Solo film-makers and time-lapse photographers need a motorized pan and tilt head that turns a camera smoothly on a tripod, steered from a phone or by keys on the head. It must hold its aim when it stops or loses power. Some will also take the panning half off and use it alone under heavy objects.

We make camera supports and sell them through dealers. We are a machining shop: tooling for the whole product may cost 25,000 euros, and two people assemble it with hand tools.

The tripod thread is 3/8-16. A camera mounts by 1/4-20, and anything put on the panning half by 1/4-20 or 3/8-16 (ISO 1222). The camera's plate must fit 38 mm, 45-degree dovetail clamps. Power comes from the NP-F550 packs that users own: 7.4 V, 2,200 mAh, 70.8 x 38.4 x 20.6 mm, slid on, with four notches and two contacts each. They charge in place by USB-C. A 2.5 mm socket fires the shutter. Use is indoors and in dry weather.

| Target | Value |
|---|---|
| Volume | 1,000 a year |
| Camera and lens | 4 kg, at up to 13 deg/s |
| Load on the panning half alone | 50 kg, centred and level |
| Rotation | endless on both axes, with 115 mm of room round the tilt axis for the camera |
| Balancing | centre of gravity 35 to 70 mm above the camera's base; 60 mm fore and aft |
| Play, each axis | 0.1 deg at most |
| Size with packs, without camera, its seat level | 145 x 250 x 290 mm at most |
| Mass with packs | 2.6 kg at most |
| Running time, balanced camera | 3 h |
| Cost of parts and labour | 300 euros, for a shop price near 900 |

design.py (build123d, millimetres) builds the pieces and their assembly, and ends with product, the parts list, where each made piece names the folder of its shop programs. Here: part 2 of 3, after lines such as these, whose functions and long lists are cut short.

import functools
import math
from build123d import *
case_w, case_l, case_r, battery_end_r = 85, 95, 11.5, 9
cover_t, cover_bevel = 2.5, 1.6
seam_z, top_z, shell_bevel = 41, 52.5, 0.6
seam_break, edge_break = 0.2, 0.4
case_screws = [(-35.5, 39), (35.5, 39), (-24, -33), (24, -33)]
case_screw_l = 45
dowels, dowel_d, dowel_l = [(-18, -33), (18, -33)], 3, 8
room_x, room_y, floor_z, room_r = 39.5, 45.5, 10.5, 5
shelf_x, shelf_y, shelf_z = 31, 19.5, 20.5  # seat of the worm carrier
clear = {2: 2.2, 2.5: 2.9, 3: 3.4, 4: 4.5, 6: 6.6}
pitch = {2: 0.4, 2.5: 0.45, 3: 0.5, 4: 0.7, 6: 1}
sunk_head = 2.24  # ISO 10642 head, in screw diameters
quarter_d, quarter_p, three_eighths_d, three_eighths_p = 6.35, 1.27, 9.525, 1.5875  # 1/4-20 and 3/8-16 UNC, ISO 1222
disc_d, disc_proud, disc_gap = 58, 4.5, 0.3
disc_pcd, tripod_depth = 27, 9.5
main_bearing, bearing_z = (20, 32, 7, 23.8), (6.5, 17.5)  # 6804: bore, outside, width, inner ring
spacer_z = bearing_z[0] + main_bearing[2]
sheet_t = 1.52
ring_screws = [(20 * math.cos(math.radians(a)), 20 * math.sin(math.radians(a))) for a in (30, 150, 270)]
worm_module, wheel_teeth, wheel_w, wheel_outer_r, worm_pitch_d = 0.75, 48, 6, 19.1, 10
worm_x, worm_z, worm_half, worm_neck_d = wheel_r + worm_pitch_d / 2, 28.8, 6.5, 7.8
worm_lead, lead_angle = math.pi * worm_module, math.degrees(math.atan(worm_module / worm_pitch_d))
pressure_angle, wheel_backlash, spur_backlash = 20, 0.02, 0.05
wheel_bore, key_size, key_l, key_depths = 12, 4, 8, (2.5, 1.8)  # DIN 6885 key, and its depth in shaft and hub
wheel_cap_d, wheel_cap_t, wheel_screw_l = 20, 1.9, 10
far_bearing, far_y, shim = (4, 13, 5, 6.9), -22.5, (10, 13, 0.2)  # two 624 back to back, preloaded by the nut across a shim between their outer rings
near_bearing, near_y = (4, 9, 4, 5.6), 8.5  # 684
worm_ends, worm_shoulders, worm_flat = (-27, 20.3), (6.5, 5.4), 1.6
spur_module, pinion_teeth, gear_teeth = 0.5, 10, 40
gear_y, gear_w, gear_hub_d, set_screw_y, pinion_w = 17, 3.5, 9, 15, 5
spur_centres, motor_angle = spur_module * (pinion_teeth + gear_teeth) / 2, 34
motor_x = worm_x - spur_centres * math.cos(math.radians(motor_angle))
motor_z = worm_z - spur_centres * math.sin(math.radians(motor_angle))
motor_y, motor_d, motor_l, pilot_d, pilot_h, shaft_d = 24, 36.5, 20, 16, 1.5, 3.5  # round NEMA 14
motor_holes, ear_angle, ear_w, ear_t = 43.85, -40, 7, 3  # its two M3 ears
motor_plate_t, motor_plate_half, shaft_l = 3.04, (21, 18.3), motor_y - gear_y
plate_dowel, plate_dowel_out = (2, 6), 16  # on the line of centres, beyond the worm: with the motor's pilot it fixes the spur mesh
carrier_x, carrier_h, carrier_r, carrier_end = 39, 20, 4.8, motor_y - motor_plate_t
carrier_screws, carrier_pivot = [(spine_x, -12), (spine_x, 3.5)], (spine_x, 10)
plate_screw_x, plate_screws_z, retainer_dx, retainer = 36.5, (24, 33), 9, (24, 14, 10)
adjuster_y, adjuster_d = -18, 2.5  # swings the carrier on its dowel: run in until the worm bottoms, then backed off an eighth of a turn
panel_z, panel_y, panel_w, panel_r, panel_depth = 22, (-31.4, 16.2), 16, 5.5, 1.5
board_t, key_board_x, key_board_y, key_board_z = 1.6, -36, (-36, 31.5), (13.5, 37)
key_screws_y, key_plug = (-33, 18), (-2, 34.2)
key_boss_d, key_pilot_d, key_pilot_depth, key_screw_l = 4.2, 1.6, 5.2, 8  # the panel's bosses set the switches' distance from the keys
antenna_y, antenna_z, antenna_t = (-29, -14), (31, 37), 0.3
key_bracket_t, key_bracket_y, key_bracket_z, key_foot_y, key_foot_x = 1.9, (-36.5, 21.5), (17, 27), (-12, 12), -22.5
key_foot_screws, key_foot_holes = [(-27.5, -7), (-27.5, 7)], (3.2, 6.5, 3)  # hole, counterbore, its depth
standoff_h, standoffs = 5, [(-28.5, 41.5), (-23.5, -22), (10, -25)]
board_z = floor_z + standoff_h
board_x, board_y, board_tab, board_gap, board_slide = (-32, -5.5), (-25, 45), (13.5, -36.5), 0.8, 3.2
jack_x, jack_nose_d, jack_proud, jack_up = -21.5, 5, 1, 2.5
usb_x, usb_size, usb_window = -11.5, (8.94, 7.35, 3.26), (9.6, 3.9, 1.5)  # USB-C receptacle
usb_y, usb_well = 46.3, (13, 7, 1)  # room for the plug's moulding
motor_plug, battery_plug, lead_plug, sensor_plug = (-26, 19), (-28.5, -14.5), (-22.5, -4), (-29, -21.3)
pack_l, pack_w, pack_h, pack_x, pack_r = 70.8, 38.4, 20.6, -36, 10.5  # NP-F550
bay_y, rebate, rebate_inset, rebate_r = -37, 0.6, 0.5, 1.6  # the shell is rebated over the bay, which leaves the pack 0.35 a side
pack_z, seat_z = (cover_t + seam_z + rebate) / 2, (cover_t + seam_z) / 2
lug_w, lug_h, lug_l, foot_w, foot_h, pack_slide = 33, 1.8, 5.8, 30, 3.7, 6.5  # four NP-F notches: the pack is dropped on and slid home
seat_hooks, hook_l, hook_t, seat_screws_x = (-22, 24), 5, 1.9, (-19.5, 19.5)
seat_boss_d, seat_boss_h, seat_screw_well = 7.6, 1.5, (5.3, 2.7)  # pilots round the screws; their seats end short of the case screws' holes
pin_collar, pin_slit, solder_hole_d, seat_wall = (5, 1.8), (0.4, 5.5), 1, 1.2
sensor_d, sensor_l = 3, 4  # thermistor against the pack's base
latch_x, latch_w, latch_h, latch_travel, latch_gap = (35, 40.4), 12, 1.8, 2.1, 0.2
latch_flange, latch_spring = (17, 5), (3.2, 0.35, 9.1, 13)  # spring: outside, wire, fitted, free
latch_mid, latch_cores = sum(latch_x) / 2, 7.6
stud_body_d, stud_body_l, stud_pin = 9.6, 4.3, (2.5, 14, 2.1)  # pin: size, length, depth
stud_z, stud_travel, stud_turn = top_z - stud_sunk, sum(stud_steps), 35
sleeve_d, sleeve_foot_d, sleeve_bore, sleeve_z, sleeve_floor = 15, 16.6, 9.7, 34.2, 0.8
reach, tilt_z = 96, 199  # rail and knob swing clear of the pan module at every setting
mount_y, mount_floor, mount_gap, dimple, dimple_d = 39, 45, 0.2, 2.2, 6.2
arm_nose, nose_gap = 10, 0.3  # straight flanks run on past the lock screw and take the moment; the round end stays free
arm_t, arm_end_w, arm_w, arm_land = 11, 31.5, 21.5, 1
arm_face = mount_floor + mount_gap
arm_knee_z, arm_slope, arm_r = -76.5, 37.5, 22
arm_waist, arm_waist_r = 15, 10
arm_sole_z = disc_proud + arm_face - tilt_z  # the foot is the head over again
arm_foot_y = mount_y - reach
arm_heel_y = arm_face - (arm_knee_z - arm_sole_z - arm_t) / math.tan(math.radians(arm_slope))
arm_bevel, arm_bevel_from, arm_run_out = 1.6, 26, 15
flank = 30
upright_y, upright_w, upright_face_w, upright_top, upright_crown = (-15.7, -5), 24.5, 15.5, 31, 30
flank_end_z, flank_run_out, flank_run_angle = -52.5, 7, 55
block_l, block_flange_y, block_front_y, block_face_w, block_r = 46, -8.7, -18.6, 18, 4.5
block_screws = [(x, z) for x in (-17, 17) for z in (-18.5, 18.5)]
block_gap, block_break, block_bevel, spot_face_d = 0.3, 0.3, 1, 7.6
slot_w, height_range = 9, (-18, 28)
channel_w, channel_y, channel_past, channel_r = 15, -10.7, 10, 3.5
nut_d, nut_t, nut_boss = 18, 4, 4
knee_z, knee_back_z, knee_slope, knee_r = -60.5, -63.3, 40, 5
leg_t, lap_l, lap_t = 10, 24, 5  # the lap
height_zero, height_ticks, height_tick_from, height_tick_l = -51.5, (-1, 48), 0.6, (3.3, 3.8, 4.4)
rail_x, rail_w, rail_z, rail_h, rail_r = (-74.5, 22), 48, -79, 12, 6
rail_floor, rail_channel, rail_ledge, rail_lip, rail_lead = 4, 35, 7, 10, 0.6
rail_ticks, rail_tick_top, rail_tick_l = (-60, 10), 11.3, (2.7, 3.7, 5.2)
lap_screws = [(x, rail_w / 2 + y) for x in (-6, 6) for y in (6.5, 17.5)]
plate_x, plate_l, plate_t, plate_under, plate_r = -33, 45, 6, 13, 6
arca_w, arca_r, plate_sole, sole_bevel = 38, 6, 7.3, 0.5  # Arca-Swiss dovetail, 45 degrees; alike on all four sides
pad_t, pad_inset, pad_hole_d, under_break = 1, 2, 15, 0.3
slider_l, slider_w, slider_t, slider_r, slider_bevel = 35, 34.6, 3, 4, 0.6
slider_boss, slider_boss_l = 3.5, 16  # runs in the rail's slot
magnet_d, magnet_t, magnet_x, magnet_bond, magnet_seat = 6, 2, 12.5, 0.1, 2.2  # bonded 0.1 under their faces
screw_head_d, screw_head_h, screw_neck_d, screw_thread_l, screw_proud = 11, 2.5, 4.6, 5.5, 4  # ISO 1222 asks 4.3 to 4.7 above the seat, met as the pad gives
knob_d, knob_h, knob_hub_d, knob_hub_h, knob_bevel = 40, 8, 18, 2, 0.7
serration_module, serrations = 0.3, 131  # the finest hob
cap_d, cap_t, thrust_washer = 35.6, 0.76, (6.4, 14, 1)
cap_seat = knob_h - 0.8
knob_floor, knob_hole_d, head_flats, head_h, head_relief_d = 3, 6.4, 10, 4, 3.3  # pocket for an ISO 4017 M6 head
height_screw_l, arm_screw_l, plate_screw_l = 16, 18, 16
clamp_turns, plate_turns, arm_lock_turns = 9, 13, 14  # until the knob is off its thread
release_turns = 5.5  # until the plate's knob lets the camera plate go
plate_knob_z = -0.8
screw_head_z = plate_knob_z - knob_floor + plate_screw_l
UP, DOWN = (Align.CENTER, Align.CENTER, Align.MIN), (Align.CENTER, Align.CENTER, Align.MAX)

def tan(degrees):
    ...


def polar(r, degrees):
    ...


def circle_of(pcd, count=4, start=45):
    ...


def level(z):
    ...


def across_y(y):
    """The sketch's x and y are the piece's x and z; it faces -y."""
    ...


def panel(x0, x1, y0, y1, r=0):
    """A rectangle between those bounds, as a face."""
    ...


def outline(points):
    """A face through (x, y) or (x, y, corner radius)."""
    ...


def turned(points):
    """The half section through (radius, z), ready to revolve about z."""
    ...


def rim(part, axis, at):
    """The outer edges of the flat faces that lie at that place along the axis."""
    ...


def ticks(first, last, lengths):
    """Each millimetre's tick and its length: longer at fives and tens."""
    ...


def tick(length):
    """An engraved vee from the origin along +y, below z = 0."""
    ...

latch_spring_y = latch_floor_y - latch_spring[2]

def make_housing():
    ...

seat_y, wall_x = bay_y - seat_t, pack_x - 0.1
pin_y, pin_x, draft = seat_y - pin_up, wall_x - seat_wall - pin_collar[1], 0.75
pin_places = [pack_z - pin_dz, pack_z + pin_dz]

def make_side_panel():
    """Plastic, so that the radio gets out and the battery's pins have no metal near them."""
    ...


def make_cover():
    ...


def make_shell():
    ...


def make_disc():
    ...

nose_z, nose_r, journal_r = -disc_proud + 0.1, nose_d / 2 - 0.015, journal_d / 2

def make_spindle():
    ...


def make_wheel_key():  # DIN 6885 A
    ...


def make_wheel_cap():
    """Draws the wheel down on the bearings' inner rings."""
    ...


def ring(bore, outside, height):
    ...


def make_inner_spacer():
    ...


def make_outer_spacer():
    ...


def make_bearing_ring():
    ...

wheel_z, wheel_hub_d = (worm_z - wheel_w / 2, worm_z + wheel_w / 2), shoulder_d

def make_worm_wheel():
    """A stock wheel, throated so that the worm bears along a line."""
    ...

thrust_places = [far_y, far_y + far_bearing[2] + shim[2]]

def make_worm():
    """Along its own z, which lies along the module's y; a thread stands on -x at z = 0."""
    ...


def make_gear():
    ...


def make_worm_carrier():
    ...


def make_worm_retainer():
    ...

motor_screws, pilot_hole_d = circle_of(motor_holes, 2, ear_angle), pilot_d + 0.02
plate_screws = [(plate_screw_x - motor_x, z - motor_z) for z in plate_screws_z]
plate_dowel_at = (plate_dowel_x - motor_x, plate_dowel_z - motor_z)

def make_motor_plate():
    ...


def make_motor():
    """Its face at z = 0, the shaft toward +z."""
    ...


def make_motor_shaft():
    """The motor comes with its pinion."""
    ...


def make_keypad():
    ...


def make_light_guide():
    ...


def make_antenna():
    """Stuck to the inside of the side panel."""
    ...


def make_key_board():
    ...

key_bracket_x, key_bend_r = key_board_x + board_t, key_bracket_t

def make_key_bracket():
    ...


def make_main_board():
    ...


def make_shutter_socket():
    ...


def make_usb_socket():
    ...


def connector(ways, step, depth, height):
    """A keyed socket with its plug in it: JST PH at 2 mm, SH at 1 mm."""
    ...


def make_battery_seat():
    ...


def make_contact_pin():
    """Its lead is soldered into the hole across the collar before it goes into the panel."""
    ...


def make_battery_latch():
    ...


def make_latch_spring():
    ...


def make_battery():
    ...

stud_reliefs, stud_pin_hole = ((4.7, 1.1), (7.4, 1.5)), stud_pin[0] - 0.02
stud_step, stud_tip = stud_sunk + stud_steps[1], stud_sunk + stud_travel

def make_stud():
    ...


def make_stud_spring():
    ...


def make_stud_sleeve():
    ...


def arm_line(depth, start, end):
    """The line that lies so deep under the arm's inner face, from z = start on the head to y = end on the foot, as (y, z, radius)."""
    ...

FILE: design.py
def arm_side():
    ends = (-mount_y + arm_nose + arm_end_w / 2, arm_foot_y - arm_nose - arm_end_w / 2)
    return outline(arm_line(0, *ends) + arm_line(arm_t, *ends)[::-1])


waist_l = 2 * math.sqrt(arm_waist_r ** 2 - (arm_waist_r - (arm_end_w - arm_w) / 4) ** 2)


def arm_end(length):
    """Either end seen square on: the lock screw at the origin, the neck toward -y."""
    half, neck = arm_end_w / 2, arm_w / 2
    with BuildSketch() as s:
        with BuildLine():
            CenterArc((0, arm_nose), half, 0, 90)
            Line((half, arm_nose), (half, -arm_waist))
            RadiusArc((half, -arm_waist), ((half + neck) / 2, -arm_waist - waist_l / 2), arm_waist_r)
            RadiusArc(((half + neck) / 2, -arm_waist - waist_l / 2), (neck, -arm_waist - waist_l), -arm_waist_r)
            Line((neck, -arm_waist - waist_l), (neck, -length))
            Line((neck, -length), (0, -length))
            mirror(about=Plane.YZ)
        make_face()
    face = s.sketch.face()
    return face if face.normal_at().Z > 0 else -face


def on_slope(along, depth):
    """(y, z) so far down the sloping part from the upper knee, and so deep under its inner face."""
    (c, s) = polar(1, arm_slope)
    return arm_face - along * c + depth * s, arm_knee_z - along * s - depth * c


slope_l = (arm_face - arm_heel_y) / math.cos(math.radians(arm_slope))
heel_start = slope_l - arm_r * tan(arm_slope / 2)


def lead_out(along, depth, way):
    """Three points of an arc on which a bevel leaves the inner face, up the slope."""
    r = arm_run_out + depth
    return [on_slope(along - r * math.sin(math.radians(a)), depth - r * (1 - math.cos(math.radians(a)))) for a in (0, way / 2, way)]


def back_lead_out(depth, way=55):
    """Three points of an arc on which the back's bevel leaves its face, short of the heel."""
    r = arm_run_out + depth
    return [on_slope(heel_start - arm_t + r * math.sin(math.radians(a)), arm_t - depth + r * (1 - math.cos(math.radians(a)))) for a in (0, way / 2, way)]


def arm_bevel_paths(depth=0):
    """In the side view, so deep in from their faces: the back's bevel, the foot's bevel, and the slope's front bevel."""
    with BuildLine() as back:
        FilletPolyline(*[q[:2] for q in arm_line(arm_t - depth, arm_nose - mount_y, 0)[:2]], back_lead_out(depth)[0], radius=arm_r + arm_t - depth)
        ThreePointArc(*back_lead_out(depth))
    with BuildLine() as foot:
        z = arm_sole_z + arm_t - depth
        start = (arm_heel_y - arm_r * tan(arm_slope / 2), z)
        Line((arm_foot_y - arm_nose, z), start)
        TangentArc(start, on_slope(heel_start, depth), tangent=(1, 0))
        ThreePointArc(*lead_out(heel_start, depth, 55))
    with BuildLine() as front:
        Line(on_slope(heel_start, depth), on_slope(arm_bevel_from, depth))
        ThreePointArc(*lead_out(arm_bevel_from, depth, 45))
    return back.wire(), foot.wire(), front.wire()


arm_back_x, arm_front_x = arm_end_w / 2 + arm_land - arm_t, arm_w / 2 - arm_bevel
arm_head = Plane((0, arm_face, -mount_y), (-1, 0, 0), (0, 1, 0))
arm_foot = Plane((0, arm_foot_y, arm_sole_z), (-1, 0, 0), (0, 0, 1))


def make_arm():
    back_path, foot_path, front_path = [Plane.YZ * w for w in arm_bevel_paths()]
    cut = lambda x, slope, deep: [(x - slope, -1), (x + deep * slope, deep), (x + deep * slope, -1)]
    with BuildPart(mode=Mode.PRIVATE) as plan:
        extrude(arm_head * Pos(0, 0, -arm_face) * arm_end(tilt_z), arm_face + arm_t)
        extrude(arm_foot * arm_end(reach), reach / 2)
    with BuildPart() as p:
        extrude(Plane.YZ * arm_side(), arm_end_w, both=True)
        add(plan.part, mode=Mode.INTERSECT)
        # 45 degree dovetail flanks on the head's back and the foot's top; a 30 degree bevel down the front of the slope
        for side in (-1, 1):
            sweep(level(arm_nose - mount_y) * outline([(side * x, arm_face + arm_t - d) for x, d in cut(arm_back_x, 1, arm_t)]), back_path, mode=Mode.SUBTRACT)
            sweep(across_y(arm_foot_y - arm_nose) * outline([(side * x, arm_sole_z + arm_t - d) for x, d in cut(arm_back_x, 1, arm_t)]), foot_path, mode=Mode.SUBTRACT)
            start = Plane((0, *on_slope(heel_start, 0)), (1, 0, 0), (0, *polar(1, arm_slope)))
            sweep(start * outline([(side * x, d) for x, d in cut(arm_front_x, tan(flank), 4)]), front_path, mode=Mode.SUBTRACT)
        for end in (arm_head, arm_foot):
            nose = end.shift_origin(end.origin + arm_nose * end.y_dir)
            revolve(nose * turned([(x, arm_t - d) for x, d in cut(arm_back_x, 1, arm_t)]), Axis(nose.origin, nose.z_dir), 180, mode=Mode.SUBTRACT)
            with Locations(end):
                Cylinder(3, arm_t, align=UP, mode=Mode.SUBTRACT)
    return p.part


# ------------------------------------------------------------------ guide block, bracket, rail and plates
def block_outline():
    with BuildSketch() as s:
        Circle(disc_d / 2)
        Rectangle(disc_d + 2, block_l, mode=Mode.INTERSECT)
        fillet(s.vertices().filter_by(lambda v: abs(v.Y) > 1), block_r)
    return s.sketch


def flank_x(y):
    """Half the upright's width on its flank."""
    return upright_face_w / 2 + (y - upright_y[0]) * tan(flank)


def both_sides(half):
    return outline(half + [(-x, *rest) for x, *rest in half[::-1]])


block_base_x = block_face_w / 2 + (block_flange_y - block_front_y) * tan(flank)
block_bevel_x = block_face_w / 2 + block_bevel * tan(flank)
way_x, way_y = upright_w / 2 + 0.15, upright_y[0] - block_gap


def make_guide_block():
    with BuildPart() as p:
        extrude(across_y(-disc_proud) * block_outline(), -block_flange_y - disc_proud)
        chamfer(rim(p, Axis.Y, block_flange_y), block_break, block_break / tan(flank), reference=p.faces().sort_by(Axis.Y)[0])
        extrude(both_sides([(block_base_x, -disc_proud), (block_base_x, block_flange_y), (block_bevel_x, block_front_y + block_bevel), (block_bevel_x - block_bevel, block_front_y)]),
                block_l / 2, both=True)
        chamfer(ShapeList(rim(p, Axis.Y, block_front_y)).filter_by(Axis.X), block_break)
        extrude(both_sides([(way_x, 0), (way_x, upright_y[0] + (way_x - upright_face_w / 2) / tan(flank)), (flank_x(way_y), way_y)]), block_l, both=True, mode=Mode.SUBTRACT)
        with Locations(across_y(block_front_y)):
            Hole(clear[6] / 2)
        with Locations(*[across_y(block_flange_y) * Pos(x, z) for x, z in block_screws]):
            Cylinder(spot_face_d / 2, case_r, align=UP, mode=Mode.SUBTRACT)
            Hole(clear[4] / 2)
    return p.part


leg_end_y = -reach + rail_w / 2


def bracket_side():
    front, back = upright_y
    top = rail_z + leg_t
    return outline([(front, upright_top), (front, knee_z, knee_r), (front - (knee_z - top) / tan(knee_slope), top, knee_r), (leg_end_y, top), (leg_end_y, rail_z),
                    (back - (knee_back_z - rail_z) / tan(knee_slope), rail_z, knee_r), (back, knee_back_z, knee_r), (back, upright_top)])


def flank_path(depth=0):
    """Seen from the front: the right flank so far behind the face, and its run-out."""
    x, r = flank_x(upright_y[0] + depth), flank_run_out - depth * tan(flank)
    with BuildLine() as path:
        Line((x, upright_top + 8), (x, flank_end_z))
        turn = CenterArc((x + r, flank_end_z), r, 180, flank_run_angle)
        Line(turn @ 1, turn @ 1 + (turn % 1) * flank_run_out)
    return path.wire()


def height_slot():
    return panel(-slot_w / 2, slot_w / 2, -height_range[1] - slot_w / 2 + 0.1, -height_range[0] + slot_w / 2 - 0.1, slot_w / 2 - 0.001)


def nut_channel():
    return panel(-channel_w / 2, channel_w / 2, -height_range[1] - channel_past, -height_range[0] + channel_past, channel_r)


def crown():
    """What the rounded top takes off, seen from the front."""
    with BuildSketch() as s:
        add(panel(-upright_w, upright_w, upright_top - 5, upright_top + 1))
        with Locations((0, upright_top - upright_crown)):
            Circle(upright_crown, mode=Mode.SUBTRACT)
    return s.sketch


flank_depth = (upright_w - upright_face_w) / 2 / tan(flank)
scale_face = Plane((-upright_w / 2, upright_y[0] + flank_depth, height_zero), (0, 0, -1), (-polar(1, flank)[0], -polar(1, flank)[1], 0))


def make_bracket():
    front = upright_y[0]
    with BuildPart() as p:
        extrude(Plane.YZ * bracket_side(), upright_w / 2, both=True)
        extrude(Plane.XZ * crown(), case_r * 2, mode=Mode.SUBTRACT)
        deep = flank_depth + 0.5
        with BuildPart(mode=Mode.PRIVATE) as cutter:
            sweep(level(upright_top + 8) * outline([(flank_x(front - 0.1), front - 0.1), (flank_x(front + deep), front + deep), (flank_x(front + deep), front - 0.1)]), across_y(front) * flank_path())
            mirror(about=Plane.YZ)
        add(cutter.part, mode=Mode.SUBTRACT)
        extrude(Plane.XZ * height_slot(), case_r * 2, mode=Mode.SUBTRACT)
        extrude(Plane.XZ * nut_channel(), -channel_y, mode=Mode.SUBTRACT)
        # half lap for the rail
        extrude(level(rail_z) * panel(-upright_w, upright_w, leg_end_y, leg_end_y + lap_l), lap_t, mode=Mode.SUBTRACT)
        with Locations(*[(x, y - reach, rail_z) for x, y in lap_screws]):
            Cylinder(2, leg_t, align=UP, mode=Mode.SUBTRACT)
        add([scale_face * Pos(-k, height_tick_from) * tick(l) for k, l in ticks(*height_ticks, height_tick_l)], mode=Mode.SUBTRACT)
    return p.part


nut_w, nut_boss_d = channel_w - 0.4, slot_w - 0.2


def make_slot_nut():
    with BuildPart() as p:
        Cylinder(nut_d / 2, nut_t, align=DOWN)
        Box(nut_w, nut_d, nut_t, align=DOWN, mode=Mode.INTERSECT)
        Cylinder(nut_boss_d / 2, nut_boss, align=UP)
        Hole(3)
    return p.part


def rail_outline():
    half = rail_w / 2
    return outline([(rail_x[0], -half, rail_r), (rail_x[1], -half, rail_r), (rail_x[1], half, rail_r), (rail_x[0], half, rail_r)])


def rail_tongue():
    return panel(-upright_w / 2, upright_w / 2, 0, rail_w / 2 + lap_l - 0.2)


def rail_slot():
    return panel(rail_ticks[0] - slider_boss_l / 2, rail_ticks[1] + slider_boss_l / 2, -slot_w / 2, slot_w / 2, slot_w / 2 - 0.001)


def rail_mouths():
    """The lead-in at either end of the channel, from above."""
    half = rail_channel / 2
    return [outline([(x + way * rail_lead, -half), (x + way * rail_lead, half), (x - way * rail_lead, half + 2 * rail_lead), (x - way * rail_lead, -half - 2 * rail_lead)])
            for x, way in zip(rail_x, (1, -1))]


def dovetail_y(z):
    """Half the width of the rail's dovetail at that height."""
    return rail_channel / 2 + rail_lip - z


def make_rail():
    """The origin is under the scale's zero, in the middle of the underside."""
    half = rail_channel / 2
    with BuildPart() as p:
        extrude(rail_outline(), rail_h)
        chamfer(rim(p, Axis.Z, 0) + rim(p, Axis.Z, rail_h), edge_break)
        extrude(rail_tongue(), lap_t)
        extrude(Plane.YZ * both_sides([(half, rail_floor), (half, rail_ledge), (dovetail_y(rail_ledge), rail_ledge), (half, rail_lip), (half, rail_h - edge_break), (half + edge_break, rail_h)]),
                reach, both=True, mode=Mode.SUBTRACT)
        for mouth in rail_mouths():
            extrude(level(rail_floor) * mouth, rail_h, mode=Mode.SUBTRACT)
        extrude(rail_slot(), rail_h, mode=Mode.SUBTRACT)
        with Locations(*[Location((x, y, 0), (180, 0, 0)) for x, y in lap_screws]):
            CounterSinkHole(clear[4] / 2, 4 * sunk_head / 2, counter_sink_angle=90)
        add([across_y(-rail_w / 2) * Pos(k, rail_tick_top - l) * tick(l) for k, l in ticks(*rail_ticks, rail_tick_l)], mode=Mode.SUBTRACT)
    return p.part


magnet_places, magnet_seat_d = [(-magnet_x, 0), (magnet_x, 0)], magnet_d + 0.1


def slider_outline():
    return panel(-slider_l / 2, slider_l / 2, -slider_w / 2, slider_w / 2, slider_r)


def slider_boss_outline():
    return panel(-slider_boss_l / 2, slider_boss_l / 2, -nut_boss_d / 2, nut_boss_d / 2, nut_boss_d / 2 - 0.001)


def make_slider():
    with BuildPart() as p:
        extrude(slider_outline(), slider_t)
        chamfer(rim(p, Axis.Z, slider_t), slider_bevel)
        extrude(slider_boss_outline(), -slider_boss)
        Hole(3)
        with Locations(*[(*q, slider_t) for q in magnet_places]):
            Cylinder(magnet_seat_d / 2, magnet_seat, align=DOWN, mode=Mode.SUBTRACT)
    return p.part


def plate_outline(inset=0):
    return panel(inset - plate_l / 2, plate_l / 2 - inset, inset - rail_w / 2, rail_w / 2 - inset, plate_r - inset)


def arca_outline(inset=0):
    return panel(inset - arca_w / 2, arca_w / 2 - inset, inset - arca_w / 2, arca_w / 2 - inset, arca_r - inset)


arca_rise = arca_w / 2 - dovetail_y(plate_under)
plate_top, screw_seat_z = plate_under + plate_t, screw_head_z + screw_head_h
plate_thread_l, plate_clear_d, index_z = 2, 7, (plate_under + 1, plate_under + plate_t - 0.7)


def make_camera_plate():
    """Heights are those of the rail."""
    land = plate_under - arca_rise
    with BuildPart() as p:
        extrude(level(plate_sole) * arca_outline(), land - plate_sole)
        chamfer(rim(p, Axis.Z, plate_sole), sole_bevel)
        extrude(level(land) * arca_outline(), arca_rise, taper=45)
        with BuildPart() as top:
            extrude(level(plate_under) * plate_outline(), plate_t)
            chamfer(rim(top, Axis.Z, plate_top), edge_break)
            chamfer(rim(top, Axis.Z, plate_under), under_break, under_break / tan(flank), reference=top.faces().sort_by(Axis.Z)[0])
        # the camera screw is captive behind a short 1/4-20 thread, and can't drop as far as the sole
        Cylinder(screw_head_d / 2 + 0.5, screw_seat_z, align=UP, mode=Mode.SUBTRACT)
        Cylinder(quarter_d / 2, plate_top, align=UP, mode=Mode.SUBTRACT)
        with Locations((0, 0, screw_seat_z + plate_thread_l)):
            Cylinder(plate_clear_d / 2, plate_top, align=UP, mode=Mode.SUBTRACT)
        with Locations(*[(*q, plate_sole) for q in magnet_places]):
            Cylinder(magnet_seat_d / 2, magnet_seat, align=UP, mode=Mode.SUBTRACT)
        add(across_y(-rail_w / 2) * Pos(0, index_z[0]) * tick(index_z[1] - index_z[0]), mode=Mode.SUBTRACT)
    return p.part


def make_pad():
    with BuildPart() as p:
        extrude(plate_outline(pad_inset), pad_t)
        Hole(pad_hole_d / 2)
    return p.part


screw_l = plate_top + pad_t + screw_proud - screw_seat_z
coin_slot = (1.6, 1.2)
screw_section = [(0, -screw_head_h), (screw_head_d / 2 - 0.4, -screw_head_h), (screw_head_d / 2, 0.4 - screw_head_h), (screw_head_d / 2, 0), (screw_neck_d / 2, 0),
                 (screw_neck_d / 2, screw_l - screw_thread_l), (quarter_d / 2, screw_l - screw_thread_l), (quarter_d / 2, screw_l - 0.7), (quarter_d / 2 - 0.7, screw_l), (0, screw_l)]


def make_camera_screw():  # 1/4-20 UNC
    with BuildPart() as p:
        revolve(turned(screw_section), Axis.Z)
        with Locations((0, 0, -screw_head_h)):
            Box(screw_head_d + 1, *coin_slot, align=UP, mode=Mode.SUBTRACT)
    return p.part


knob_section = [(knob_hub_d / 2 - 0.3, 0), (knob_hub_d / 2, 0.3), (knob_hub_d / 2, knob_hub_h), (knob_d / 2 - knob_bevel, knob_hub_h), (knob_d / 2, knob_hub_h + knob_bevel),
                (knob_d / 2, knob_h - knob_bevel), (knob_d / 2 - knob_bevel, knob_h), (cap_d / 2 + 0.15, knob_h), (cap_d / 2 + 0.15, cap_seat)]


def head_pocket():
    with BuildSketch(mode=Mode.PRIVATE) as s:
        hexagon = RegularPolygon(head_flats / 2 + 0.05, 6, major_radius=False)
        with PolarLocations(hexagon.radius + 0.05 - head_relief_d / 2, 6):
            Circle(head_relief_d / 2)
    return s.sketch


def make_knob():
    groove = [(r * serration_module, side * (math.pi / 4 + r * tan(pressure_angle)) * serration_module) for r, side in ((-1.25, -1), (1.5, -1), (1.5, 1), (-1.25, 1))]
    with BuildPart() as p:
        revolve(turned([(knob_hole_d / 2, 0), *knob_section, (knob_hole_d / 2, cap_seat)]), Axis.Z)
        extrude(level(knob_floor) * head_pocket(), knob_h, mode=Mode.SUBTRACT)
        with BuildSketch():
            with PolarLocations(serration_module * serrations / 2, serrations):
                add(outline(groove))
        extrude(amount=knob_h, mode=Mode.SUBTRACT)
    return p.part


def make_knob_cap():
    """Closes the knob over its screw's head."""
    with BuildPart() as p:
        Cylinder(cap_d / 2, cap_t, align=UP)
    return p.part


# ------------------------------------------------------------------ standard parts
hex_key = {2: 1.5, 2.5: 2, 3: 2.5, 4: 3}


def screw(head, d, length, top, socket, deep):
    """head: its half section; the shank points to -z."""
    with BuildPart() as p:
        revolve(turned([(0, -length), (0.4 * d, -length), (d / 2, 0.1 * d - length), *head, (0, top)]), Axis.Z)
        with BuildSketch(level(top)):
            if socket:
                RegularPolygon(socket / 2, 6, major_radius=False)
            else:
                Rectangle(d, 0.25 * d)
                Rectangle(0.25 * d, d)
        extrude(amount=-deep, mode=Mode.SUBTRACT)
    return p.part


def sunk_screw(d, length):
    r = d * sunk_head / 2
    return screw([(d / 2, d / 2 - r), (r, 0)], d, length, 0, {2: 1.3, 3: 2, 4: 2.5}[d], 0.44 * d)


def cap_screw(d, length):
    r = {2.5: 2.25, 3: 2.75, 4: 3.5}[d]
    return screw([(d / 2, 0), (r, 0), (r, 0.9 * d), (r - 0.09 * d, d)], d, length, d, hex_key[d], 0.55 * d)


def pan_screw(d, length):
    top = {2: 1.6, 2.5: 2.1, 3: 2.4}[d]
    r = {2: 2, 2.5: 2.5, 3: 2.8}[d]
    return screw([(d / 2, 0), (r, 0), (r, 0.45 * top), (0.6 * r, top)], d, length, top, None, 0.55 * top)


def button_screw(d, length):
    r, top, socket = {2.5: (2.35, 1.4, 1.5)}[d]
    return screw([(d / 2, 0), (r, 0), (r, 0.15 * top), (0.9 * r, 0.4 * top), (0.4 * r, top)], d, length, top, socket, 0.6 * top)


def set_screw(d, length):
    return screw([(d / 2, 0)], d, length, 0, {2.5: 1.3, 3: 1.5}[d], 0.39 * length)


def hexagon(flats, height, bore):
    with BuildPart() as p:
        with BuildSketch():
            RegularPolygon(flats / 2, 6, major_radius=False)
            Circle(bore / 2, mode=Mode.SUBTRACT)
        extrude(amount=height)
    return p.part


def knob_screw(length):
    with BuildPart() as p:
        Cylinder(3, length, align=DOWN)
        chamfer(rim(p, Axis.Z, -length), 0.6)
        with BuildSketch():
            RegularPolygon(head_flats / 2, 6, major_radius=False)
        extrude(amount=head_h)
    return p.part


def make_standoff():
    with BuildPart() as p:
        add(hexagon(4.5, standoff_h, 2.5))
        with Locations((0, 0, 2)):
            Cylinder(1.25, 7, align=DOWN)
    return p.part


def peg(d, length, lead):
    with BuildPart() as p:
        Cylinder(d / 2, length, align=UP)
        chamfer(p.edges().filter_by(GeomType.CIRCLE), lead)
    return p.part


def inner_ring(bore, outside, width, land):
    return ring(bore, land, width)


def outer_ring(bore, outside, width, land):
    with BuildPart() as p:
        add(ring(land + 0.04, outside, width))
        chamfer(rim(p, Axis.Z, 0) + rim(p, Axis.Z, width), 0.15)
    return p.part


if __name__ == "__main__":
    HEAD = Location((0, reach, tilt_z))
    PAN, TILT = Location((0, 0, disc_proud)), HEAD * Rot(-90, 0, 0)
    RAIL = HEAD * Pos(0, -reach, rail_z)
    PLATE = RAIL * Pos(plate_x, 0, 0)
    FLIP, TO_Y, FROM_Y, TO_X = Rot(180, 0, 0), Rot(-90, 0, 0), Rot(90, 0, 0), Rot(0, 90, 0)
    WORM, MOTOR = Pos(worm_x, 0, worm_z) * TO_Y, Pos(motor_x, motor_y, motor_z) * FROM_Y
    KEY_BOARD = Location(Plane((key_board_x + board_t, 0, 0), (0, -1, 0), (-1, 0, 0)))
    board_top = board_z + board_t
    lock = Pos(0, mount_y, mount_floor - dimple + arm_screw_l - knob_floor)
    knobs = [PAN * lock, TILT * lock, HEAD * Pos(0, block_front_y - thrust_washer[2], 0) * FROM_Y, PLATE * Pos(0, 0, plate_knob_z) * FLIP]
    pinion_phase = motor_angle - (180 - motor_angle) % (360 / gear_teeth) * gear_teeth / pinion_teeth - 180 / pinion_teeth

    def twice(piece, *places):
        """Its copies in the pan module, then those in the tilt module."""
        return [module * place * piece for module in (PAN, TILT) for place in places or [Pos()]]

    def at(points, z, turn=Rot()):
        return [Pos(x, y, z) * turn for x, y in points]

    knob, knob_cap, arm_screw, magnet = make_knob(), make_knob_cap(), knob_screw(arm_screw_l), peg(magnet_d, magnet_t, 0.2)
    block_screw, lap_screw = cap_screw(4, 10), sunk_screw(4, 10)
    assembly = Compound(children=[
        *twice(make_housing()),  # Housing
        *twice(make_side_panel()),  # Side panel
        *twice(make_cover()),  # Cover
        *twice(make_shell()),  # Shell
        *twice(sunk_screw(3, case_screw_l), *at(case_screws, 0, FLIP)),  # Case screw
        *twice(peg(dowel_d, dowel_l, 0.3), *at(dowels, seam_z - dowel_l / 2)),  # Dowel
        *twice(make_disc()),  # Disc
        *twice(sunk_screw(3, 8), *at(circle_of(disc_pcd, start=0), -disc_proud, FLIP)),  # Disc screw
        *twice(make_spindle()),  # Spindle
        *twice(inner_ring(*main_bearing), *[Pos(0, 0, z) for z in bearing_z]),  # Main bearing inner
        *twice(outer_ring(*main_bearing), *[Pos(0, 0, z) for z in bearing_z]),  # Main bearing outer
        *twice(make_inner_spacer(), Pos(0, 0, spacer_z)),  # Inner spacer
        *twice(make_outer_spacer(), Pos(0, 0, spacer_z)),  # Outer spacer
        *twice(make_bearing_ring(), Pos(0, 0, bearing_z[0] - sheet_t)),  # Bearing ring
        *twice(pan_screw(2.5, 5), *at(ring_screws, bearing_z[0] - sheet_t, FLIP)),  # Ring screw
        *twice(make_worm_wheel()),  # Worm wheel
        *twice(make_wheel_key()),  # Wheel key
        *twice(make_wheel_cap(), Pos(0, 0, wheel_z[1])),  # Wheel cap
        *twice(sunk_screw(3, wheel_screw_l), Pos(0, 0, wheel_z[1] + wheel_cap_t)),  # Wheel screw
        *twice(peg(dowel_d, dowel_l, 0.3), Pos(*carrier_pivot, shelf_z - dowel_l / 2)),  # Carrier dowel
        *twice(make_worm_carrier()),  # Worm carrier
        *twice(ring(3.2, 7, 0.5), *at(carrier_screws, shelf_z + carrier_h)),  # Carrier washer
        *twice(cap_screw(3, 30), *at(carrier_screws, shelf_z + carrier_h + 0.5)),  # Carrier screw

        *twice(set_screw(adjuster_d, 3), Pos(carrier_x + 3, adjuster_y, worm_z) * TO_X),  # Mesh screw
        *twice(make_worm(), WORM),  # Worm
        *twice(inner_ring(*far_bearing), *[WORM * Pos(0, 0, y) for y in thrust_places]),  # Thrust bearing inner
        *twice(outer_ring(*far_bearing), *[WORM * Pos(0, 0, y) for y in thrust_places]),  # Thrust bearing outer
        *twice(ring(*shim), WORM * Pos(0, 0, far_y + far_bearing[2])),  # Bearing shim
        *twice(inner_ring(*near_bearing), WORM * Pos(0, 0, near_y)),  # Worm bearing inner
        *twice(outer_ring(*near_bearing), WORM * Pos(0, 0, near_y)),  # Worm bearing outer
        *twice(hexagon(7, 3.2, 4), WORM * Pos(0, 0, far_y - 3.2)),  # Worm nut
        *twice(make_worm_retainer(), Pos(worm_x, far_y, worm_z) * FROM_Y),  # Worm retainer
        *twice(pan_screw(2.5, 6), *[Pos(worm_x + dx, far_y - sheet_t, worm_z) * FROM_Y for dx in (-retainer_dx, retainer_dx)]),  # Retainer screw
        *twice(make_gear(), WORM),  # Gear
        *twice(set_screw(2.5, 3), Pos(worm_x, set_screw_y, worm_z + worm_flat + 3)),  # Gear screw
        *twice(make_motor(), MOTOR),  # Motor
        *twice(make_motor_shaft(), MOTOR * Rot(0, 0, pinion_phase)),  # Motor shaft
        *twice(make_motor_plate(), MOTOR),  # Motor plate
        *twice(sunk_screw(3, 6), *[MOTOR * q for q in at(motor_screws, motor_plate_t)]),  # Motor screw
        *twice(cap_screw(2.5, 8), *[MOTOR * q for q in at(plate_screws, 0, FLIP)]),  # Motor plate screw
        *twice(peg(*plate_dowel, 0.2), MOTOR * Pos(*plate_dowel_at)),  # Motor plate dowel
        *twice(make_keypad()),  # Keypad
        *twice(make_light_guide()),  # Light guide
        *twice(make_antenna()),  # Antenna
        *twice(make_key_board(), KEY_BOARD),  # Key board
        *twice(connector(8, 1, 6.25, 2.95), KEY_BOARD * Pos(-key_plug[0], key_plug[1], board_t) * Rot(0, 0, 90)),  # Key connector
        *twice(sunk_screw(2, key_screw_l), *[Pos(key_bracket_x + key_bracket_t, y, panel_z) * TO_X for y in key_screws_y]),  # Key board screw
        *twice(make_key_bracket()),  # Key bracket
        *twice(pan_screw(2.5, 8), *at(key_foot_screws, cover_t + key_foot_holes[2], FLIP)),  # Key bracket screw
        *twice(make_standoff(), *at(standoffs, floor_z)),  # Standoff
        *twice(make_main_board(), Pos(0, 0, board_z)),  # Main board
        *twice(pan_screw(2.5, 4), *at(standoffs, board_top)),  # Board screw
        *twice(make_shutter_socket(), Pos(jack_x, board_y[1], board_top)),  # Shutter socket
        *twice(make_usb_socket(), Pos(usb_x, usb_y, board_top)),  # USB socket
        *twice(connector(4, 2, 4.5, 8), Pos(*motor_plug, board_top) * Rot(0, 0, 90)),  # Motor connector
        *twice(connector(2, 2, 4.5, 8), Pos(*battery_plug, board_top)),  # Battery connector
        *twice(connector(8, 1, 2.9, 6.3), Pos(*lead_plug, board_top)),  # Lead connector
        *twice(connector(2, 1, 2.9, 6.3), Pos(*sensor_plug, board_top)),  # Sensor connector
        *twice(make_battery_seat()),  # Battery seat
        *twice(peg(sensor_d, sensor_l, 0.3), Pos(0, seat_y, pack_z) * TO_Y),  # Pack thermistor
        *twice(button_screw(2.5, 6), *[Pos(x, seat_y + seat_screw_well[1], pack_z) * FROM_Y for x in seat_screws_x]),  # Seat screw
        *twice(make_contact_pin(), *[Pos(pin_x, pin_y, z) * TO_X * Rot(0, 0, turn) for z, turn in zip(pin_places, (0, 90))]),  # Contact pin
        *twice(make_battery_latch()),  # Battery latch
        *twice(make_latch_spring(), Pos(latch_mid, latch_spring_y, pack_z) * TO_Y),  # Latch spring
        *twice(make_battery()),  # Battery
        *twice(make_stud_sleeve()),  # Stud sleeve
        *twice(make_stud_spring(), Pos(0, 0, sleeve_z + sleeve_floor)),  # Stud spring
        *twice(make_stud(), Pos(0, 0, stud_z)),  # Stud
        *twice(peg(*stud_pin[:2], 0.25), Pos(-stud_pin[1] / 2, 0, stud_z - stud_pin[2]) * TO_X),  # Stud pin
        HEAD * make_arm(),  # Arm-1
        HEAD * make_guide_block(),  # Guide block-1
        *[HEAD * Pos(x, block_flange_y, z) * FROM_Y * block_screw for x, z in block_screws],  # Guide screw
        HEAD * make_bracket(),  # Bracket-1
        HEAD * Pos(0, channel_y, 0) * FROM_Y * make_slot_nut(),  # Slot nut-1
        HEAD * Pos(0, block_front_y, 0) * FROM_Y * ring(*thrust_washer),  # Thrust washer-1
        RAIL * make_rail(),  # Rail-1
        *[RAIL * place * lap_screw for place in at(lap_screws, 0, FLIP)],  # Rail screw
        PLATE * Pos(0, 0, rail_floor) * make_slider(),  # Slider-1
        PLATE * make_camera_plate(),  # Camera plate-1
        *[PLATE * place * magnet for z in (rail_floor + slider_t - magnet_seat + magnet_bond, plate_sole + magnet_seat - magnet_bond - magnet_t) for place in at(magnet_places, z)],  # Magnet
        PLATE * Pos(0, 0, plate_top) * make_pad(),  # Pad-1
        PLATE * Pos(0, 0, screw_seat_z) * make_camera_screw(),  # Camera screw-1
        *[place * knob for place in knobs],  # Knob
        *[place * Pos(0, 0, cap_seat) * knob_cap for place in knobs],  # Knob cap
        *[place * Pos(0, 0, knob_floor) * arm_screw for place in knobs[:2]],  # Arm lock screw
        knobs[2] * Pos(0, 0, knob_floor) * knob_screw(height_screw_l),  # Height screw-1
        knobs[3] * Pos(0, 0, knob_floor) * knob_screw(plate_screw_l),  # Plate screw-1
    ])

    MODULES = {"pan": PAN, "tilt": TILT}
    AL, STAINLESS, SHEET = "aluminium 6061-T6", "stainless steel 303", "stainless steel 304"
    BLACK, DARK, GREY, SILVER = "#1b1b1c anodised", "#35363a anodised", "#747c84 anodised", "#a4aab0 anodised"
    MOTOR_UNIT = "round NEMA 14 stepper motor 36.5 x 20 with a 10-tooth pinion of module 0.5, 1.8 deg, 0.1 N m, 1 A, 2.1 V"
    spur_ratio, motor_torque, start_friction = gear_teeth / pinion_teeth, 0.1, 0.15  # greased steel on bronze, from rest
    efficiency = 0.92 * tan(lead_angle) / tan(lead_angle + math.degrees(math.atan(start_friction / polar(1, pressure_angle)[0])))  # the worm's, less spur gears and bearings
    joint_torque = motor_torque * spur_ratio * wheel_teeth * efficiency

    def made(name, material, finish=None, **more):
        return {name: {"folder": name.lower().replace(" ", "_"), "material": material, **({"finish": finish} if finish else {}), **more}}

    def bought(name, what, **more):
        return {name: {"bought": what, **more}}

    def thread(male, d, lead, start, end):
        return {"male": male, "d": d, "pitch": lead, "from": list(start), "to": list(end)}

    def copies(module, *names):
        """The copies of those pieces that belong to that module."""
        count = {"Case screw": 4, "Dowel": 2, "Disc screw": 4, "Main bearing inner": 2, "Main bearing outer": 2, "Ring screw": 3, "Carrier washer": 2, "Carrier screw": 2,
                 "Thrust bearing inner": 2, "Thrust bearing outer": 2, "Retainer screw": 2, "Motor screw": 2, "Motor plate screw": 2, "Key board screw": 2,
                 "Key bracket screw": 2, "Standoff": 3, "Board screw": 3, "Seat screw": 2, "Contact pin": 2}
        first = list(MODULES).index(module)
        return [f"{n}-{first * count.get(n, 1) + k + 1}" for n in names for k in range(count.get(n, 1))]

    def series(name, count):
        return [f"{name}-{k + 1}" for k in range(count)]

    def point(place, *p):
        return [round(v, 3) for v in (place * Pos(*p)).position]

    def way(place, *v):
        return [round(a - b, 3) for a, b in zip(point(place, *v), point(place, 0, 0, 0))]

    OUTPUT = ("Disc", "Disc screw", "Spindle", "Main bearing inner", "Inner spacer", "Worm wheel", "Wheel key", "Wheel cap", "Wheel screw")
    SOCKETS = ("Shutter socket", "USB socket", "Motor connector", "Battery connector", "Lead connector", "Sensor connector")
    CASE = ("Housing", "Side panel", "Cover", "Shell", "Case screw", "Dowel", "Main bearing outer", "Outer spacer", "Bearing ring", "Ring screw", "Worm carrier", "Carrier dowel",
            "Carrier washer", "Carrier screw", "Mesh screw", "Thrust bearing outer", "Bearing shim", "Worm bearing outer", "Worm retainer", "Retainer screw", "Motor", "Motor plate",
            "Motor screw", "Motor plate screw", "Motor plate dowel", "Keypad", "Light guide", "Antenna", "Key board", "Key connector", "Key board screw", "Key bracket",
            "Key bracket screw", "Standoff", "Main board", "Board screw", *SOCKETS, "Battery seat", "Pack thermistor", "Seat screw", "Contact pin", "Latch spring", "Stud sleeve",
            "Stud spring")

    def module_bodies(m):
        return {f"{m} worm": copies(m, "Worm", "Thrust bearing inner", "Worm bearing inner", "Worm nut", "Gear", "Gear screw"), f"{m} rotor": copies(m, "Motor shaft"),
                f"{m} latch": copies(m, "Battery latch"), f"{m} battery": copies(m, "Battery"),
                f"{m} stud": copies(m, "Stud", "Stud pin"), f"{m} arm lock": copies(m, "Knob", "Knob cap", "Arm lock screw")}

    def module_joins(m):
        pairs = [("Dowel", "Housing", "press"), ("Main bearing outer", "Housing", "press"), ("Main bearing inner", "Spindle", "press"), ("Worm bearing outer", "Worm carrier", "press"),
                 ("Carrier dowel", "Housing", "press"), ("Motor plate dowel", "Worm carrier", "glue"),
                 ("Light guide", "Side panel", "glue"), ("Antenna", "Side panel", "glue"), ("Pack thermistor", "Battery seat", "glue"),
                 ("Worm nut", "Worm", "glue"), ("Gear screw", "Gear", "glue"), ("Mesh screw", "Housing", "glue"),  # medium threadlocker
                 ("Stud sleeve", "Shell", "press"), ("Stud pin", "Stud", "press"),
                 ("Key connector", "Key board", "solder"), *[(s, "Main board", "solder") for s in SOCKETS]]
        return [[a, copies(m, other)[0], how] for name, other, how in pairs for a in copies(m, name)]

    def module_joints(m):
        place = MODULES[m]
        return [{"name": f"{m} worm", "type": "hinge", "on": "yoke", "moves": f"{m} worm", "at": point(place, worm_x, 0, worm_z), "axis": way(place, 0, 1, 0)},
                {"name": f"{m} rotor", "type": "hinge", "on": "yoke", "moves": f"{m} rotor", "at": point(place, motor_x, motor_y, motor_z), "axis": way(place, 0, 1, 0)},
                {"name": f"{m} latch", "type": "slide", "on": "yoke", "moves": f"{m} latch", "at": point(place, latch_mid, bay_y, pack_z), "axis": way(place, 0, 1, 0), "range": [0, latch_travel]},
                {"name": f"{m} battery", "type": "slide", "on": "yoke", "moves": f"{m} battery", "at": point(place, 0, seat_y, pack_z), "axis": way(place, 1, 0, 0), "range": [0, pack_slide],
                 "after": {f"{m} latch": latch_travel}, "holds_by": copies(m, "Battery latch", "Battery")},
                {"name": f"{m} stud", "type": "turn-slide", "on": "yoke", "moves": f"{m} stud", "at": point(place, 0, 0, top_z), "axis": way(place, 0, 0, 1),
                 "range": {"slide": [-stud_travel, 0], "turn": [-stud_turn, 0]}, "after": {f"{m} stud.slide": -stud_travel}},
                {"name": f"{m} arm lock", "type": "screw", "on": "yoke", "moves": f"{m} arm lock", "at": point(place * lock, 0, 0, 0), "axis": way(place, 0, 0, 1), "pitch": pitch[6],
                 "range": [0, 360 * arm_lock_turns], "comes_out": True}]

    def module_couples(m, sense):
        return [{"follows": f"{m} worm", "drive": m, "ratio": sense * wheel_teeth, "between": copies(m, "Worm", "Worm wheel")},
                {"follows": f"{m} rotor", "drive": f"{m} worm", "ratio": -spur_ratio, "between": copies(m, "Motor shaft", "Gear")}]

    def module_springs(m):
        place = MODULES[m]
        return [{"copy": copies(m, "Latch spring")[0], "from": ["yoke", point(place, latch_mid, latch_spring_y + latch_spring[2], pack_z)], "to": [f"{m} latch", point(place, latch_mid, latch_spring_y, pack_z)]},
                {"copy": copies(m, "Stud spring")[0], "from": ["yoke", point(place, 0, 0, sleeve_z + sleeve_floor)], "to": [f"{m} stud", point(place, 0, 0, stud_z - stud_body_l)]}]

    def module_cables(m):
        def lead(d, colour, *through):
            return {"d": d, "finish": f"{colour} plastic", "through": [["yoke", point(MODULES[m], *p), way(MODULES[m], *v)] for p, v in through]}

        (bx, by), (mx, my), (lx, ly), (sx, sy), up, down, back = battery_plug, motor_plug, lead_plug, sensor_plug, (0, 0, 1), (0, 0, -1), (0, 1, 0)
        tail, collar_r, (low, high) = pin_x + pin_collar[1] / 2, pin_collar[0] / 2, pin_places
        motor_side, antenna_mid = polar(motor_d / 2, 150), sum(antenna_y) / 2
        return [lead(0.9, "red", ((tail, pin_y + collar_r, high), back), ((tail, bay_y, high + 0.7), (0, 0.9, 0.4)), ((-36, -31, 39.5), (0.6, 0.8, 0)), ((-31, -21, 37), (0.4, 0.7, -0.6)), ((bx, by - 1, board_top + 8), down)),
                lead(0.9, "black", ((tail, pin_y, low + collar_r), up), ((tail, pin_y + 2, 18), up), ((tail, pin_y + 2, 29), up), ((tail, bay_y + 1, 34.5), (0, 0.8, 0.6)), ((-36.5, -28, 38.3), (0.4, 0.9, 0.1)),
                     ((-31, -18, 36), (0.4, 0.7, -0.6)), ((bx, by + 1, board_top + 8), down)),
                *[lead(0.5, "yellow", ((k, seat_y + sensor_l, pack_z), back), ((-5, -28 - k, 25), (-0.8, 0.4, 0.4)), ((-22, -23 - k, 30), (-1, 0.2, 0)), ((sx, sy - k, board_top + 6.3), down)) for k in (-0.5, 0.5)],
                lead(1.13, "grey", ((antenna_t - room_x + 0.6, antenna_mid, antenna_z[1] - 1), up), ((-34, antenna_mid, 42), (1, 0, 0)), ((-14, -24, 38), (0.8, -0.3, -0.5)), ((-2, -32, 31), (0.5, -0.3, -0.8)),
                     ((2.5, board_tab[1] + 2.5, board_top + 2.2), down)),
                lead(2.2, "black", ((mx, my, board_top + 8), up), ((-23, 26, 35), (0.4, 0.9, 0)), ((-16, 36, 35), (0.8, 0.6, -0.1)), ((motor_x + motor_side[0], motor_y + motor_l - 6, motor_z + motor_side[1]), (0.87, 0, -0.5))),
                *[lead(0.7, "white", ((key_board_x - 1.5, key_plug[0] + k, key_plug[1] + 3.1), up), ((-31, key_plug[0] + k, 43), (1, 0, 0)), ((lx, ly + k, 35), down),
                       ((lx, ly + k, board_top + 6.3), down)) for k in [way_number - 3.5 for way_number in range(8)]]]

    def module_steps(m):
        place = MODULES[m]

        def put(names, v=None, travel=12, only=slice(None)):
            listed = [f"@{m} {names[1:]}"] if names[0] == "@" else [c for n in names.split(", ") for c in copies(m, n)[only]]
            if v is None:
                return {"put": listed}
            return {"put": listed, "path": [way(place, *q) for q in v]} if isinstance(v, list) else {"put": listed, "from": way(place, *v), "travel": travel}

        def group(name, *steps):
            return {"group": f"{m} {name}", "steps": list(steps)}

        top, below, front, back, left, right = (0, 0, 1), (0, 0, -1), (0, -1, 0), (0, 1, 0), (-1, 0, 0), (1, 0, 0)
        bearing, thrust = "Main bearing inner, Main bearing outer", "Thrust bearing inner, Thrust bearing outer"
        return [put("Housing"), put("Dowel", top), put("Carrier dowel", top, 30),
                put(bearing, below, 30, slice(1, 2)), put("Outer spacer", below, 25), put("Inner spacer", below, 25), put(bearing, below, 20, slice(0, 1)),
                put("Bearing ring", below), put("Ring screw", below), put("Standoff", top, 40),
                group("board", put("Main board"), put(", ".join(SOCKETS), top)),
                put("@board", [(0, -board_slide, 0), (0, 0, 30)]), put("Board screw", top, 35),
                group("drive", put("Worm carrier"), put("Worm bearing inner, Worm bearing outer", back, 15), put("Motor plate dowel", back),
                      group("worm set", put("Worm"), put(thrust, front, 20, slice(1, 2)), put("Bearing shim", front, 15), put(thrust, front, 15, slice(0, 1)), put("Worm nut", front)),
                      put("@worm set", front, 50), put("Worm retainer", front), put("Retainer screw", front), put("Gear", back), put("Gear screw", top),
                      group("motor set", put("Motor, Motor shaft"), put("Motor plate", front), put("Motor screw", front)),
                      put("@motor set", back), put("Motor plate screw", back, 30)),
                put("@drive", top, 45), put("Carrier washer", top), put("Carrier screw", top, 35),
                # the throated wheel is lowered beside the worm and slid into mesh; then the spindle is pressed through it
                put("Worm wheel", [(-2.2, 0, 0), (0, 0, 25)]), put("Spindle", below, 40), put("Wheel key", top, 20), put("Wheel cap", top), put("Wheel screw", top, 20), put("Mesh screw", right),
                put("Latch spring", front, 20), put("Battery latch", front, 20),
                group("seat", put("Battery seat"), put("Pack thermistor", back)), put("@seat", front, 15), put("Seat screw", front, 20),
                group("side", put("Side panel"), put("Keypad", right), put("Light guide", right), put("Antenna", right), put("Contact pin", right),
                      group("keys", put("Key board"), put("Key connector", left)), put("@keys", right), put("Key bracket", right), put("Key board screw", right)),
                put("@side", left, 25), put("Key bracket screw", below),
                group("top", put("Shell"),
                      group("stud set", put("Stud sleeve"), put("Stud spring", top, 25), put("Stud", top), put("Stud pin", right, 20)), put("@stud set", below, 35)),
                put("@top", top, 15), put("Cover", below), put("Case screw", below, 55), put("Disc", below), put("Disc screw", below)]

    def knob_steps(k, screw_copy):
        out = way(knobs[k - 1], 0, 0, 1)
        return [{"group": f"knob {k}", "steps": [{"put": [f"Knob-{k}"]}, {"put": [screw_copy], "from": out, "travel": 25}, {"put": [f"Knob cap-{k}"], "from": out, "travel": 5}]},
                {"put": [f"@knob {k}"], "from": out, "travel": 20}]

    def battery_step(m):
        return {"put": copies(m, "Battery"), "path": [way(MODULES[m], pack_slide, 0, 0), way(MODULES[m], 0, -pack_h, 0)], "aside": {copies(m, "Battery latch")[0]: way(MODULES[m], 0, latch_travel, 0)}}

    knob_screws = ["Arm lock screw-1", "Arm lock screw-2", "Height screw-1", "Plate screw-1"]
    camera_seat = point(PLATE, 0, 0, plate_top + pad_t)

    product = {
        "name": "Motorized pan and tilt camera head",
        "yearly": 1000,
        "pieces": {
            **made("Housing", AL, DARK), **made("Side panel", "PC", "#35363a plastic"), **made("Cover", AL, BLACK), **made("Shell", AL, SILVER), **made("Disc", AL, "#23272b anodised"),
            **made("Spindle", STAINLESS, threads=[thread(False, three_eighths_d, three_eighths_p, (0, 0, nose_z), (0, 0, nose_z + tripod_depth))]),
            **made("Inner spacer", STAINLESS), **made("Outer spacer", STAINLESS), **made("Bearing ring", SHEET),
            **made("Wheel cap", SHEET), **made("Worm", "alloy steel 42CrMo4", "steel"), **made("Gear", "brass C360"),
            **made("Worm carrier", AL), **made("Worm retainer", SHEET), **made("Motor plate", "aluminium 5052-H32"),
            **made("Keypad", "silicone", "#38393d rubber"), **made("Light guide", "PC", "#c9cbcd plastic"), **made("Key bracket", SHEET),
            **made("Key board", "FR4"), **made("Main board", "FR4"),
            **made("Battery seat", "PC", "#2c2d30 plastic"), **made("Battery latch", "PC", "#2c2d30 plastic"), **made("Contact pin", "phosphor bronze", "gold"),
            **made("Latch spring", SHEET), **made("Stud spring", SHEET), **made("Stud sleeve", STAINLESS),
            **made("Stud", STAINLESS, threads=[thread(True, quarter_d, quarter_p, (0, 0, stud_tip), (0, 0, stud_step + stud_reliefs[0][1])),
                                               thread(True, three_eighths_d, three_eighths_p, (0, 0, stud_step), (0, 0, stud_reliefs[1][1]))]),
            **made("Arm", AL, GREY), **made("Guide block", AL, "#4a5761 anodised"), **made("Bracket", AL, GREY), **made("Slot nut", "brass C360"),
            **made("Rail", AL, "#858b92 anodised"), **made("Slider", AL, DARK), **made("Camera plate", AL, "#858b92 anodised"),
            **made("Pad", "rubber", "#2b2b2c rubber"), **made("Camera screw", STAINLESS, threads=[thread(True, quarter_d, quarter_p, (0, 0, screw_l), (0, 0, screw_l - screw_thread_l))]),
            **made("Knob", AL, "#626b72 anodised"), **made("Knob cap", "aluminium 5052-H32", "#303031 anodised"),
            **bought("Case screw", f"ISO10642 M3x{case_screw_l}", finish="blackened steel"), **bought("Disc screw", "ISO10642 M3x8"), **bought("Wheel screw", f"ISO10642 M3x{wheel_screw_l}"),
            **bought("Motor screw", "ISO10642 M3x6"), **bought("Seat screw", "ISO7380 M2.5x6"), **bought("Rail screw", "ISO10642 M4x10"),
            **bought("Arm lock screw", f"ISO4017 M6x{arm_screw_l}"), **bought("Height screw", f"ISO4017 M6x{height_screw_l}"), **bought("Plate screw", f"ISO4017 M6x{plate_screw_l}"),
            **bought("Guide screw", "ISO4762 M4x10", finish="stainless steel"), **bought("Carrier screw", "ISO4762 M3x30"), **bought("Motor plate screw", "ISO4762 M2.5x8"),
            **bought("Ring screw", "ISO7045 M2.5x5"), **bought("Retainer screw", "ISO7045 M2.5x6"), **bought("Board screw", "ISO7045 M2.5x4"),
            **bought("Key bracket screw", "ISO7045 M2.5x8"),
            **bought("Key board screw", f"countersunk thread-forming screw for plastics 2 x {key_screw_l}", material="steel", finish="zinc steel", grams=0.2,
                     threads=[thread(True, 2, -0.9, (0, 0, -key_screw_l), (0, 0, -1.3))]),
            **bought("Mesh screw", f"ISO4026 M{adjuster_d}x3"), **bought("Gear screw", "ISO4026 M2.5x3"), **bought("Worm nut", "ISO4032 M4"), **bought("Carrier washer", "ISO7089 M3"),
            **bought("Dowel", f"ISO2338 {dowel_d}x{dowel_l}"), **bought("Carrier dowel", f"ISO2338 {dowel_d}x{dowel_l}"),
            **bought("Motor plate dowel", f"ISO2338 {plate_dowel[0]}x{plate_dowel[1]}"), **bought("Magnet", f"MAGNET {magnet_d}x{magnet_t}"),
            **bought("Worm wheel", "throated worm wheel, module 0.75, 48 teeth, one start right-hand, centres 23, bore 12 H7 with keyway", material="phosphor bronze", grams=52),
            **bought("Wheel key", f"parallel key DIN 6885 A {key_size} x {key_size} x {key_l}", material="steel C45", finish="steel", grams=0.9),
            **bought("Bearing shim", f"shim ring {shim[0]} x {shim[1]} x {shim[2]}", material="stainless steel", grams=0.1),
            **bought("Main bearing inner", "BEARING 6804"), **bought("Main bearing outer", "BEARING 6804"), **bought("Thrust bearing inner", "BEARING 624"),
            **bought("Thrust bearing outer", "BEARING 624"), **bought("Worm bearing inner", "BEARING 684"), **bought("Worm bearing outer", "BEARING 684"),
            **bought("Motor", MOTOR_UNIT, material="steel", finish="#2a2a2c paint", grams=86, threads=[thread(False, 3, pitch[3], (*q, 0), (*q, -ear_t)) for q in motor_screws]),
            **bought("Motor shaft", MOTOR_UNIT, material="steel", grams=2),
            **bought("Standoff", "male-female hexagon standoff M2.5 x 5", material="brass", grams=0.8,
                     threads=[thread(True, 2.5, pitch[2.5], (0, 0, 0), (0, 0, -5)), thread(False, 2.5, pitch[2.5], (0, 0, standoff_h), (0, 0, 2))]),
            **bought("Stud pin", f"hardened dowel pin {stud_pin[0]} x {stud_pin[1]}, ISO 8734", material="bearing steel 100Cr6", finish="steel", grams=0.5),
            **bought("Thrust washer", "acetal thrust washer 6.4 x 14 x 1", material="acetal (POM)", finish="black plastic", grams=0.2),
            **bought("Battery", "NP-F550 lithium-ion battery pack 7.4 V 2200 mAh with protection board", material="ABS", finish="#313235 plastic", grams=95),
            **bought("Pack thermistor", "NTC thermistor 10k, B 3435, in an epoxy bead with leads", material="bakelite", finish="black plastic", grams=0.1),
            **bought("Antenna", "adhesive flexible antenna 2.4 GHz, 15 x 6, with 1.13 coaxial lead and U.FL plug", material="PET", finish="black plastic", grams=0.3),
            **bought("Shutter socket", "2.5 mm stereo jack socket 12 V 0.5 A", material="PBT-GF30", finish="black plastic", grams=0.6),
            **bought("USB socket", "USB-C receptacle 5 V 3 A", material="stainless steel", grams=0.6),
            **bought("Motor connector", "JST PH 4-way socket with plug, 2 A", material="PA6", finish="white plastic", grams=0.5),
            **bought("Battery connector", "JST PH 2-way socket with plug, 2 A", material="PA6", finish="white plastic", grams=0.3),
            **bought("Lead connector", "JST SH 8-way top-entry socket with plug, 1 A", material="PA6", finish="white plastic", grams=0.2),
            **bought("Sensor connector", "JST SH 2-way top-entry socket with plug, 1 A", material="PA6", finish="white plastic", grams=0.1),
            **bought("Key connector", "JST SH 8-way side-entry socket with plug, 1 A", material="PA6", finish="white plastic", grams=0.2),
        },
        "bodies": {
            "base": copies("pan", *OUTPUT),
            "yoke": [*copies("pan", *CASE), *copies("tilt", *CASE), "Arm-1"],
            "cradle": [*copies("tilt", *OUTPUT), "Guide block-1", *series("Guide screw", 4), "Slot nut-1", "Thrust washer-1"],
            "bracket": ["Bracket-1", "Rail-1", *series("Rail screw", 4)],
            "plate": ["Slider-1", "Magnet-1", "Magnet-2"],
            # off the rail, the camera screw can be turned in its plate
            "camera plate": ["Camera plate-1", "Magnet-3", "Magnet-4", "Pad-1", "Camera screw-1"],
            "height knob": ["Knob-3", "Knob cap-3", "Height screw-1"],
            "plate knob": ["Knob-4", "Knob cap-4", "Plate screw-1"],
            **module_bodies("pan"), **module_bodies("tilt"),
        },
        # seat screws and key board screws go in dry, as threadlocker cracks polycarbonate; the other screws inside the modules also go in with threadlocker
        "joins": [*module_joins("pan"), *module_joins("tilt"),
                  *[[f"Knob cap-{k}", f"Knob-{k}", "glue"] for k in (1, 2, 3, 4)], *[[s, f"Knob-{k + 1}", "glue"] for k, s in enumerate(knob_screws)],
                  ["Magnet-1", "Slider-1", "glue"], ["Magnet-2", "Slider-1", "glue"], ["Magnet-3", "Camera plate-1", "glue"], ["Magnet-4", "Camera plate-1", "glue"],
                  ["Pad-1", "Camera plate-1", "glue"]],
        "joints": [
            {"name": "pan", "type": "hinge", "on": "base", "moves": "yoke", "at": point(PAN, 0, 0, spacer_z), "axis": [0, 0, 1]},
            {"name": "tilt", "type": "hinge", "on": "yoke", "moves": "cradle", "at": point(TILT, 0, 0, spacer_z), "axis": [0, 1, 0]},
            {"name": "height knob", "type": "screw", "on": "cradle", "moves": "height knob", "at": point(knobs[2], 0, 0, 0), "axis": [0, -1, 0], "pitch": pitch[6], "range": [0, 360 * clamp_turns], "comes_out": True},
            {"name": "height", "type": "slide", "on": "cradle", "moves": "bracket", "at": point(HEAD, 0, channel_y, 0), "axis": [0, 0, 1], "range": list(height_range),
             "after": {"height knob": 180}, "holds_by": ["Slot nut-1", "Bracket-1"]},
            {"name": "plate", "type": "slide", "on": "bracket", "moves": "plate", "at": point(PLATE, 0, 0, rail_ledge), "axis": [1, 0, 0], "range": [t - plate_x for t in rail_ticks],
             "after": {"plate knob": 180}, "holds_by": ["Camera plate-1", "Rail-1"]},
            {"name": "plate knob", "type": "screw", "on": "plate", "moves": "plate knob", "at": point(knobs[3], 0, 0, 0), "axis": [0, 0, -1], "pitch": pitch[6], "range": [0, 360 * plate_turns], "comes_out": True},
            {"name": "release", "type": "slide", "on": "plate", "moves": "camera plate", "at": point(PLATE, 0, 0, rail_ledge), "axis": [-1, 0, 0], "range": [0, plate_x - rail_x[0] + plate_l / 2],
             "after": {"plate knob": 360 * release_turns}, "comes_out": True, "holds_by": ["Plate screw-1", "Camera plate-1"]},
            *module_joints("pan"), *module_joints("tilt"),
        ],
        "stops": [*[{"joint": "height", "at": end, "between": ["Slot nut-1", "Bracket-1"]} for end in height_range],
                  *[{"joint": "plate", "at": t - plate_x, "between": ["Slider-1", "Rail-1"]} for t in rail_ticks],
                  *[{"joint": f"{m} latch", "at": end, "between": copies(m, "Battery latch", other)} for m in MODULES for end, other in ((0, "Battery seat"), (latch_travel, "Housing"))],
                  *[{"joint": f"{m} battery", "at": end, "between": copies(m, "Battery", "Battery seat")} for m in MODULES for end in (0, pack_slide)],
                  *[{"joint": f"{m} stud.slide", "at": end, "between": copies(m, "Stud pin", "Stud sleeve")} for m in MODULES for end in (0, -stud_travel)]],
        "couples": [*module_couples("pan", 1), *module_couples("tilt", -1)],
        "springs": [*module_springs("pan"), *module_springs("tilt")],
        # The worms lock themselves, so there is no brake; steps are counted, so there is no encoder.
        # The driver gives 94% of the motor's rated current; at top speed, 416 rpm, 75% of its holding torque is left.
        "drives": [{"joint": m, "by": copies(m, "Motor", "Motor shaft"), "rated": round(0.75 * joint_torque, 1), "peak": round(0.94 * joint_torque, 1), "speed": 13} for m in MODULES],
        "tools": [{"on": "Camera plate-1", "at": camera_seat, "payload_kg": 4}],
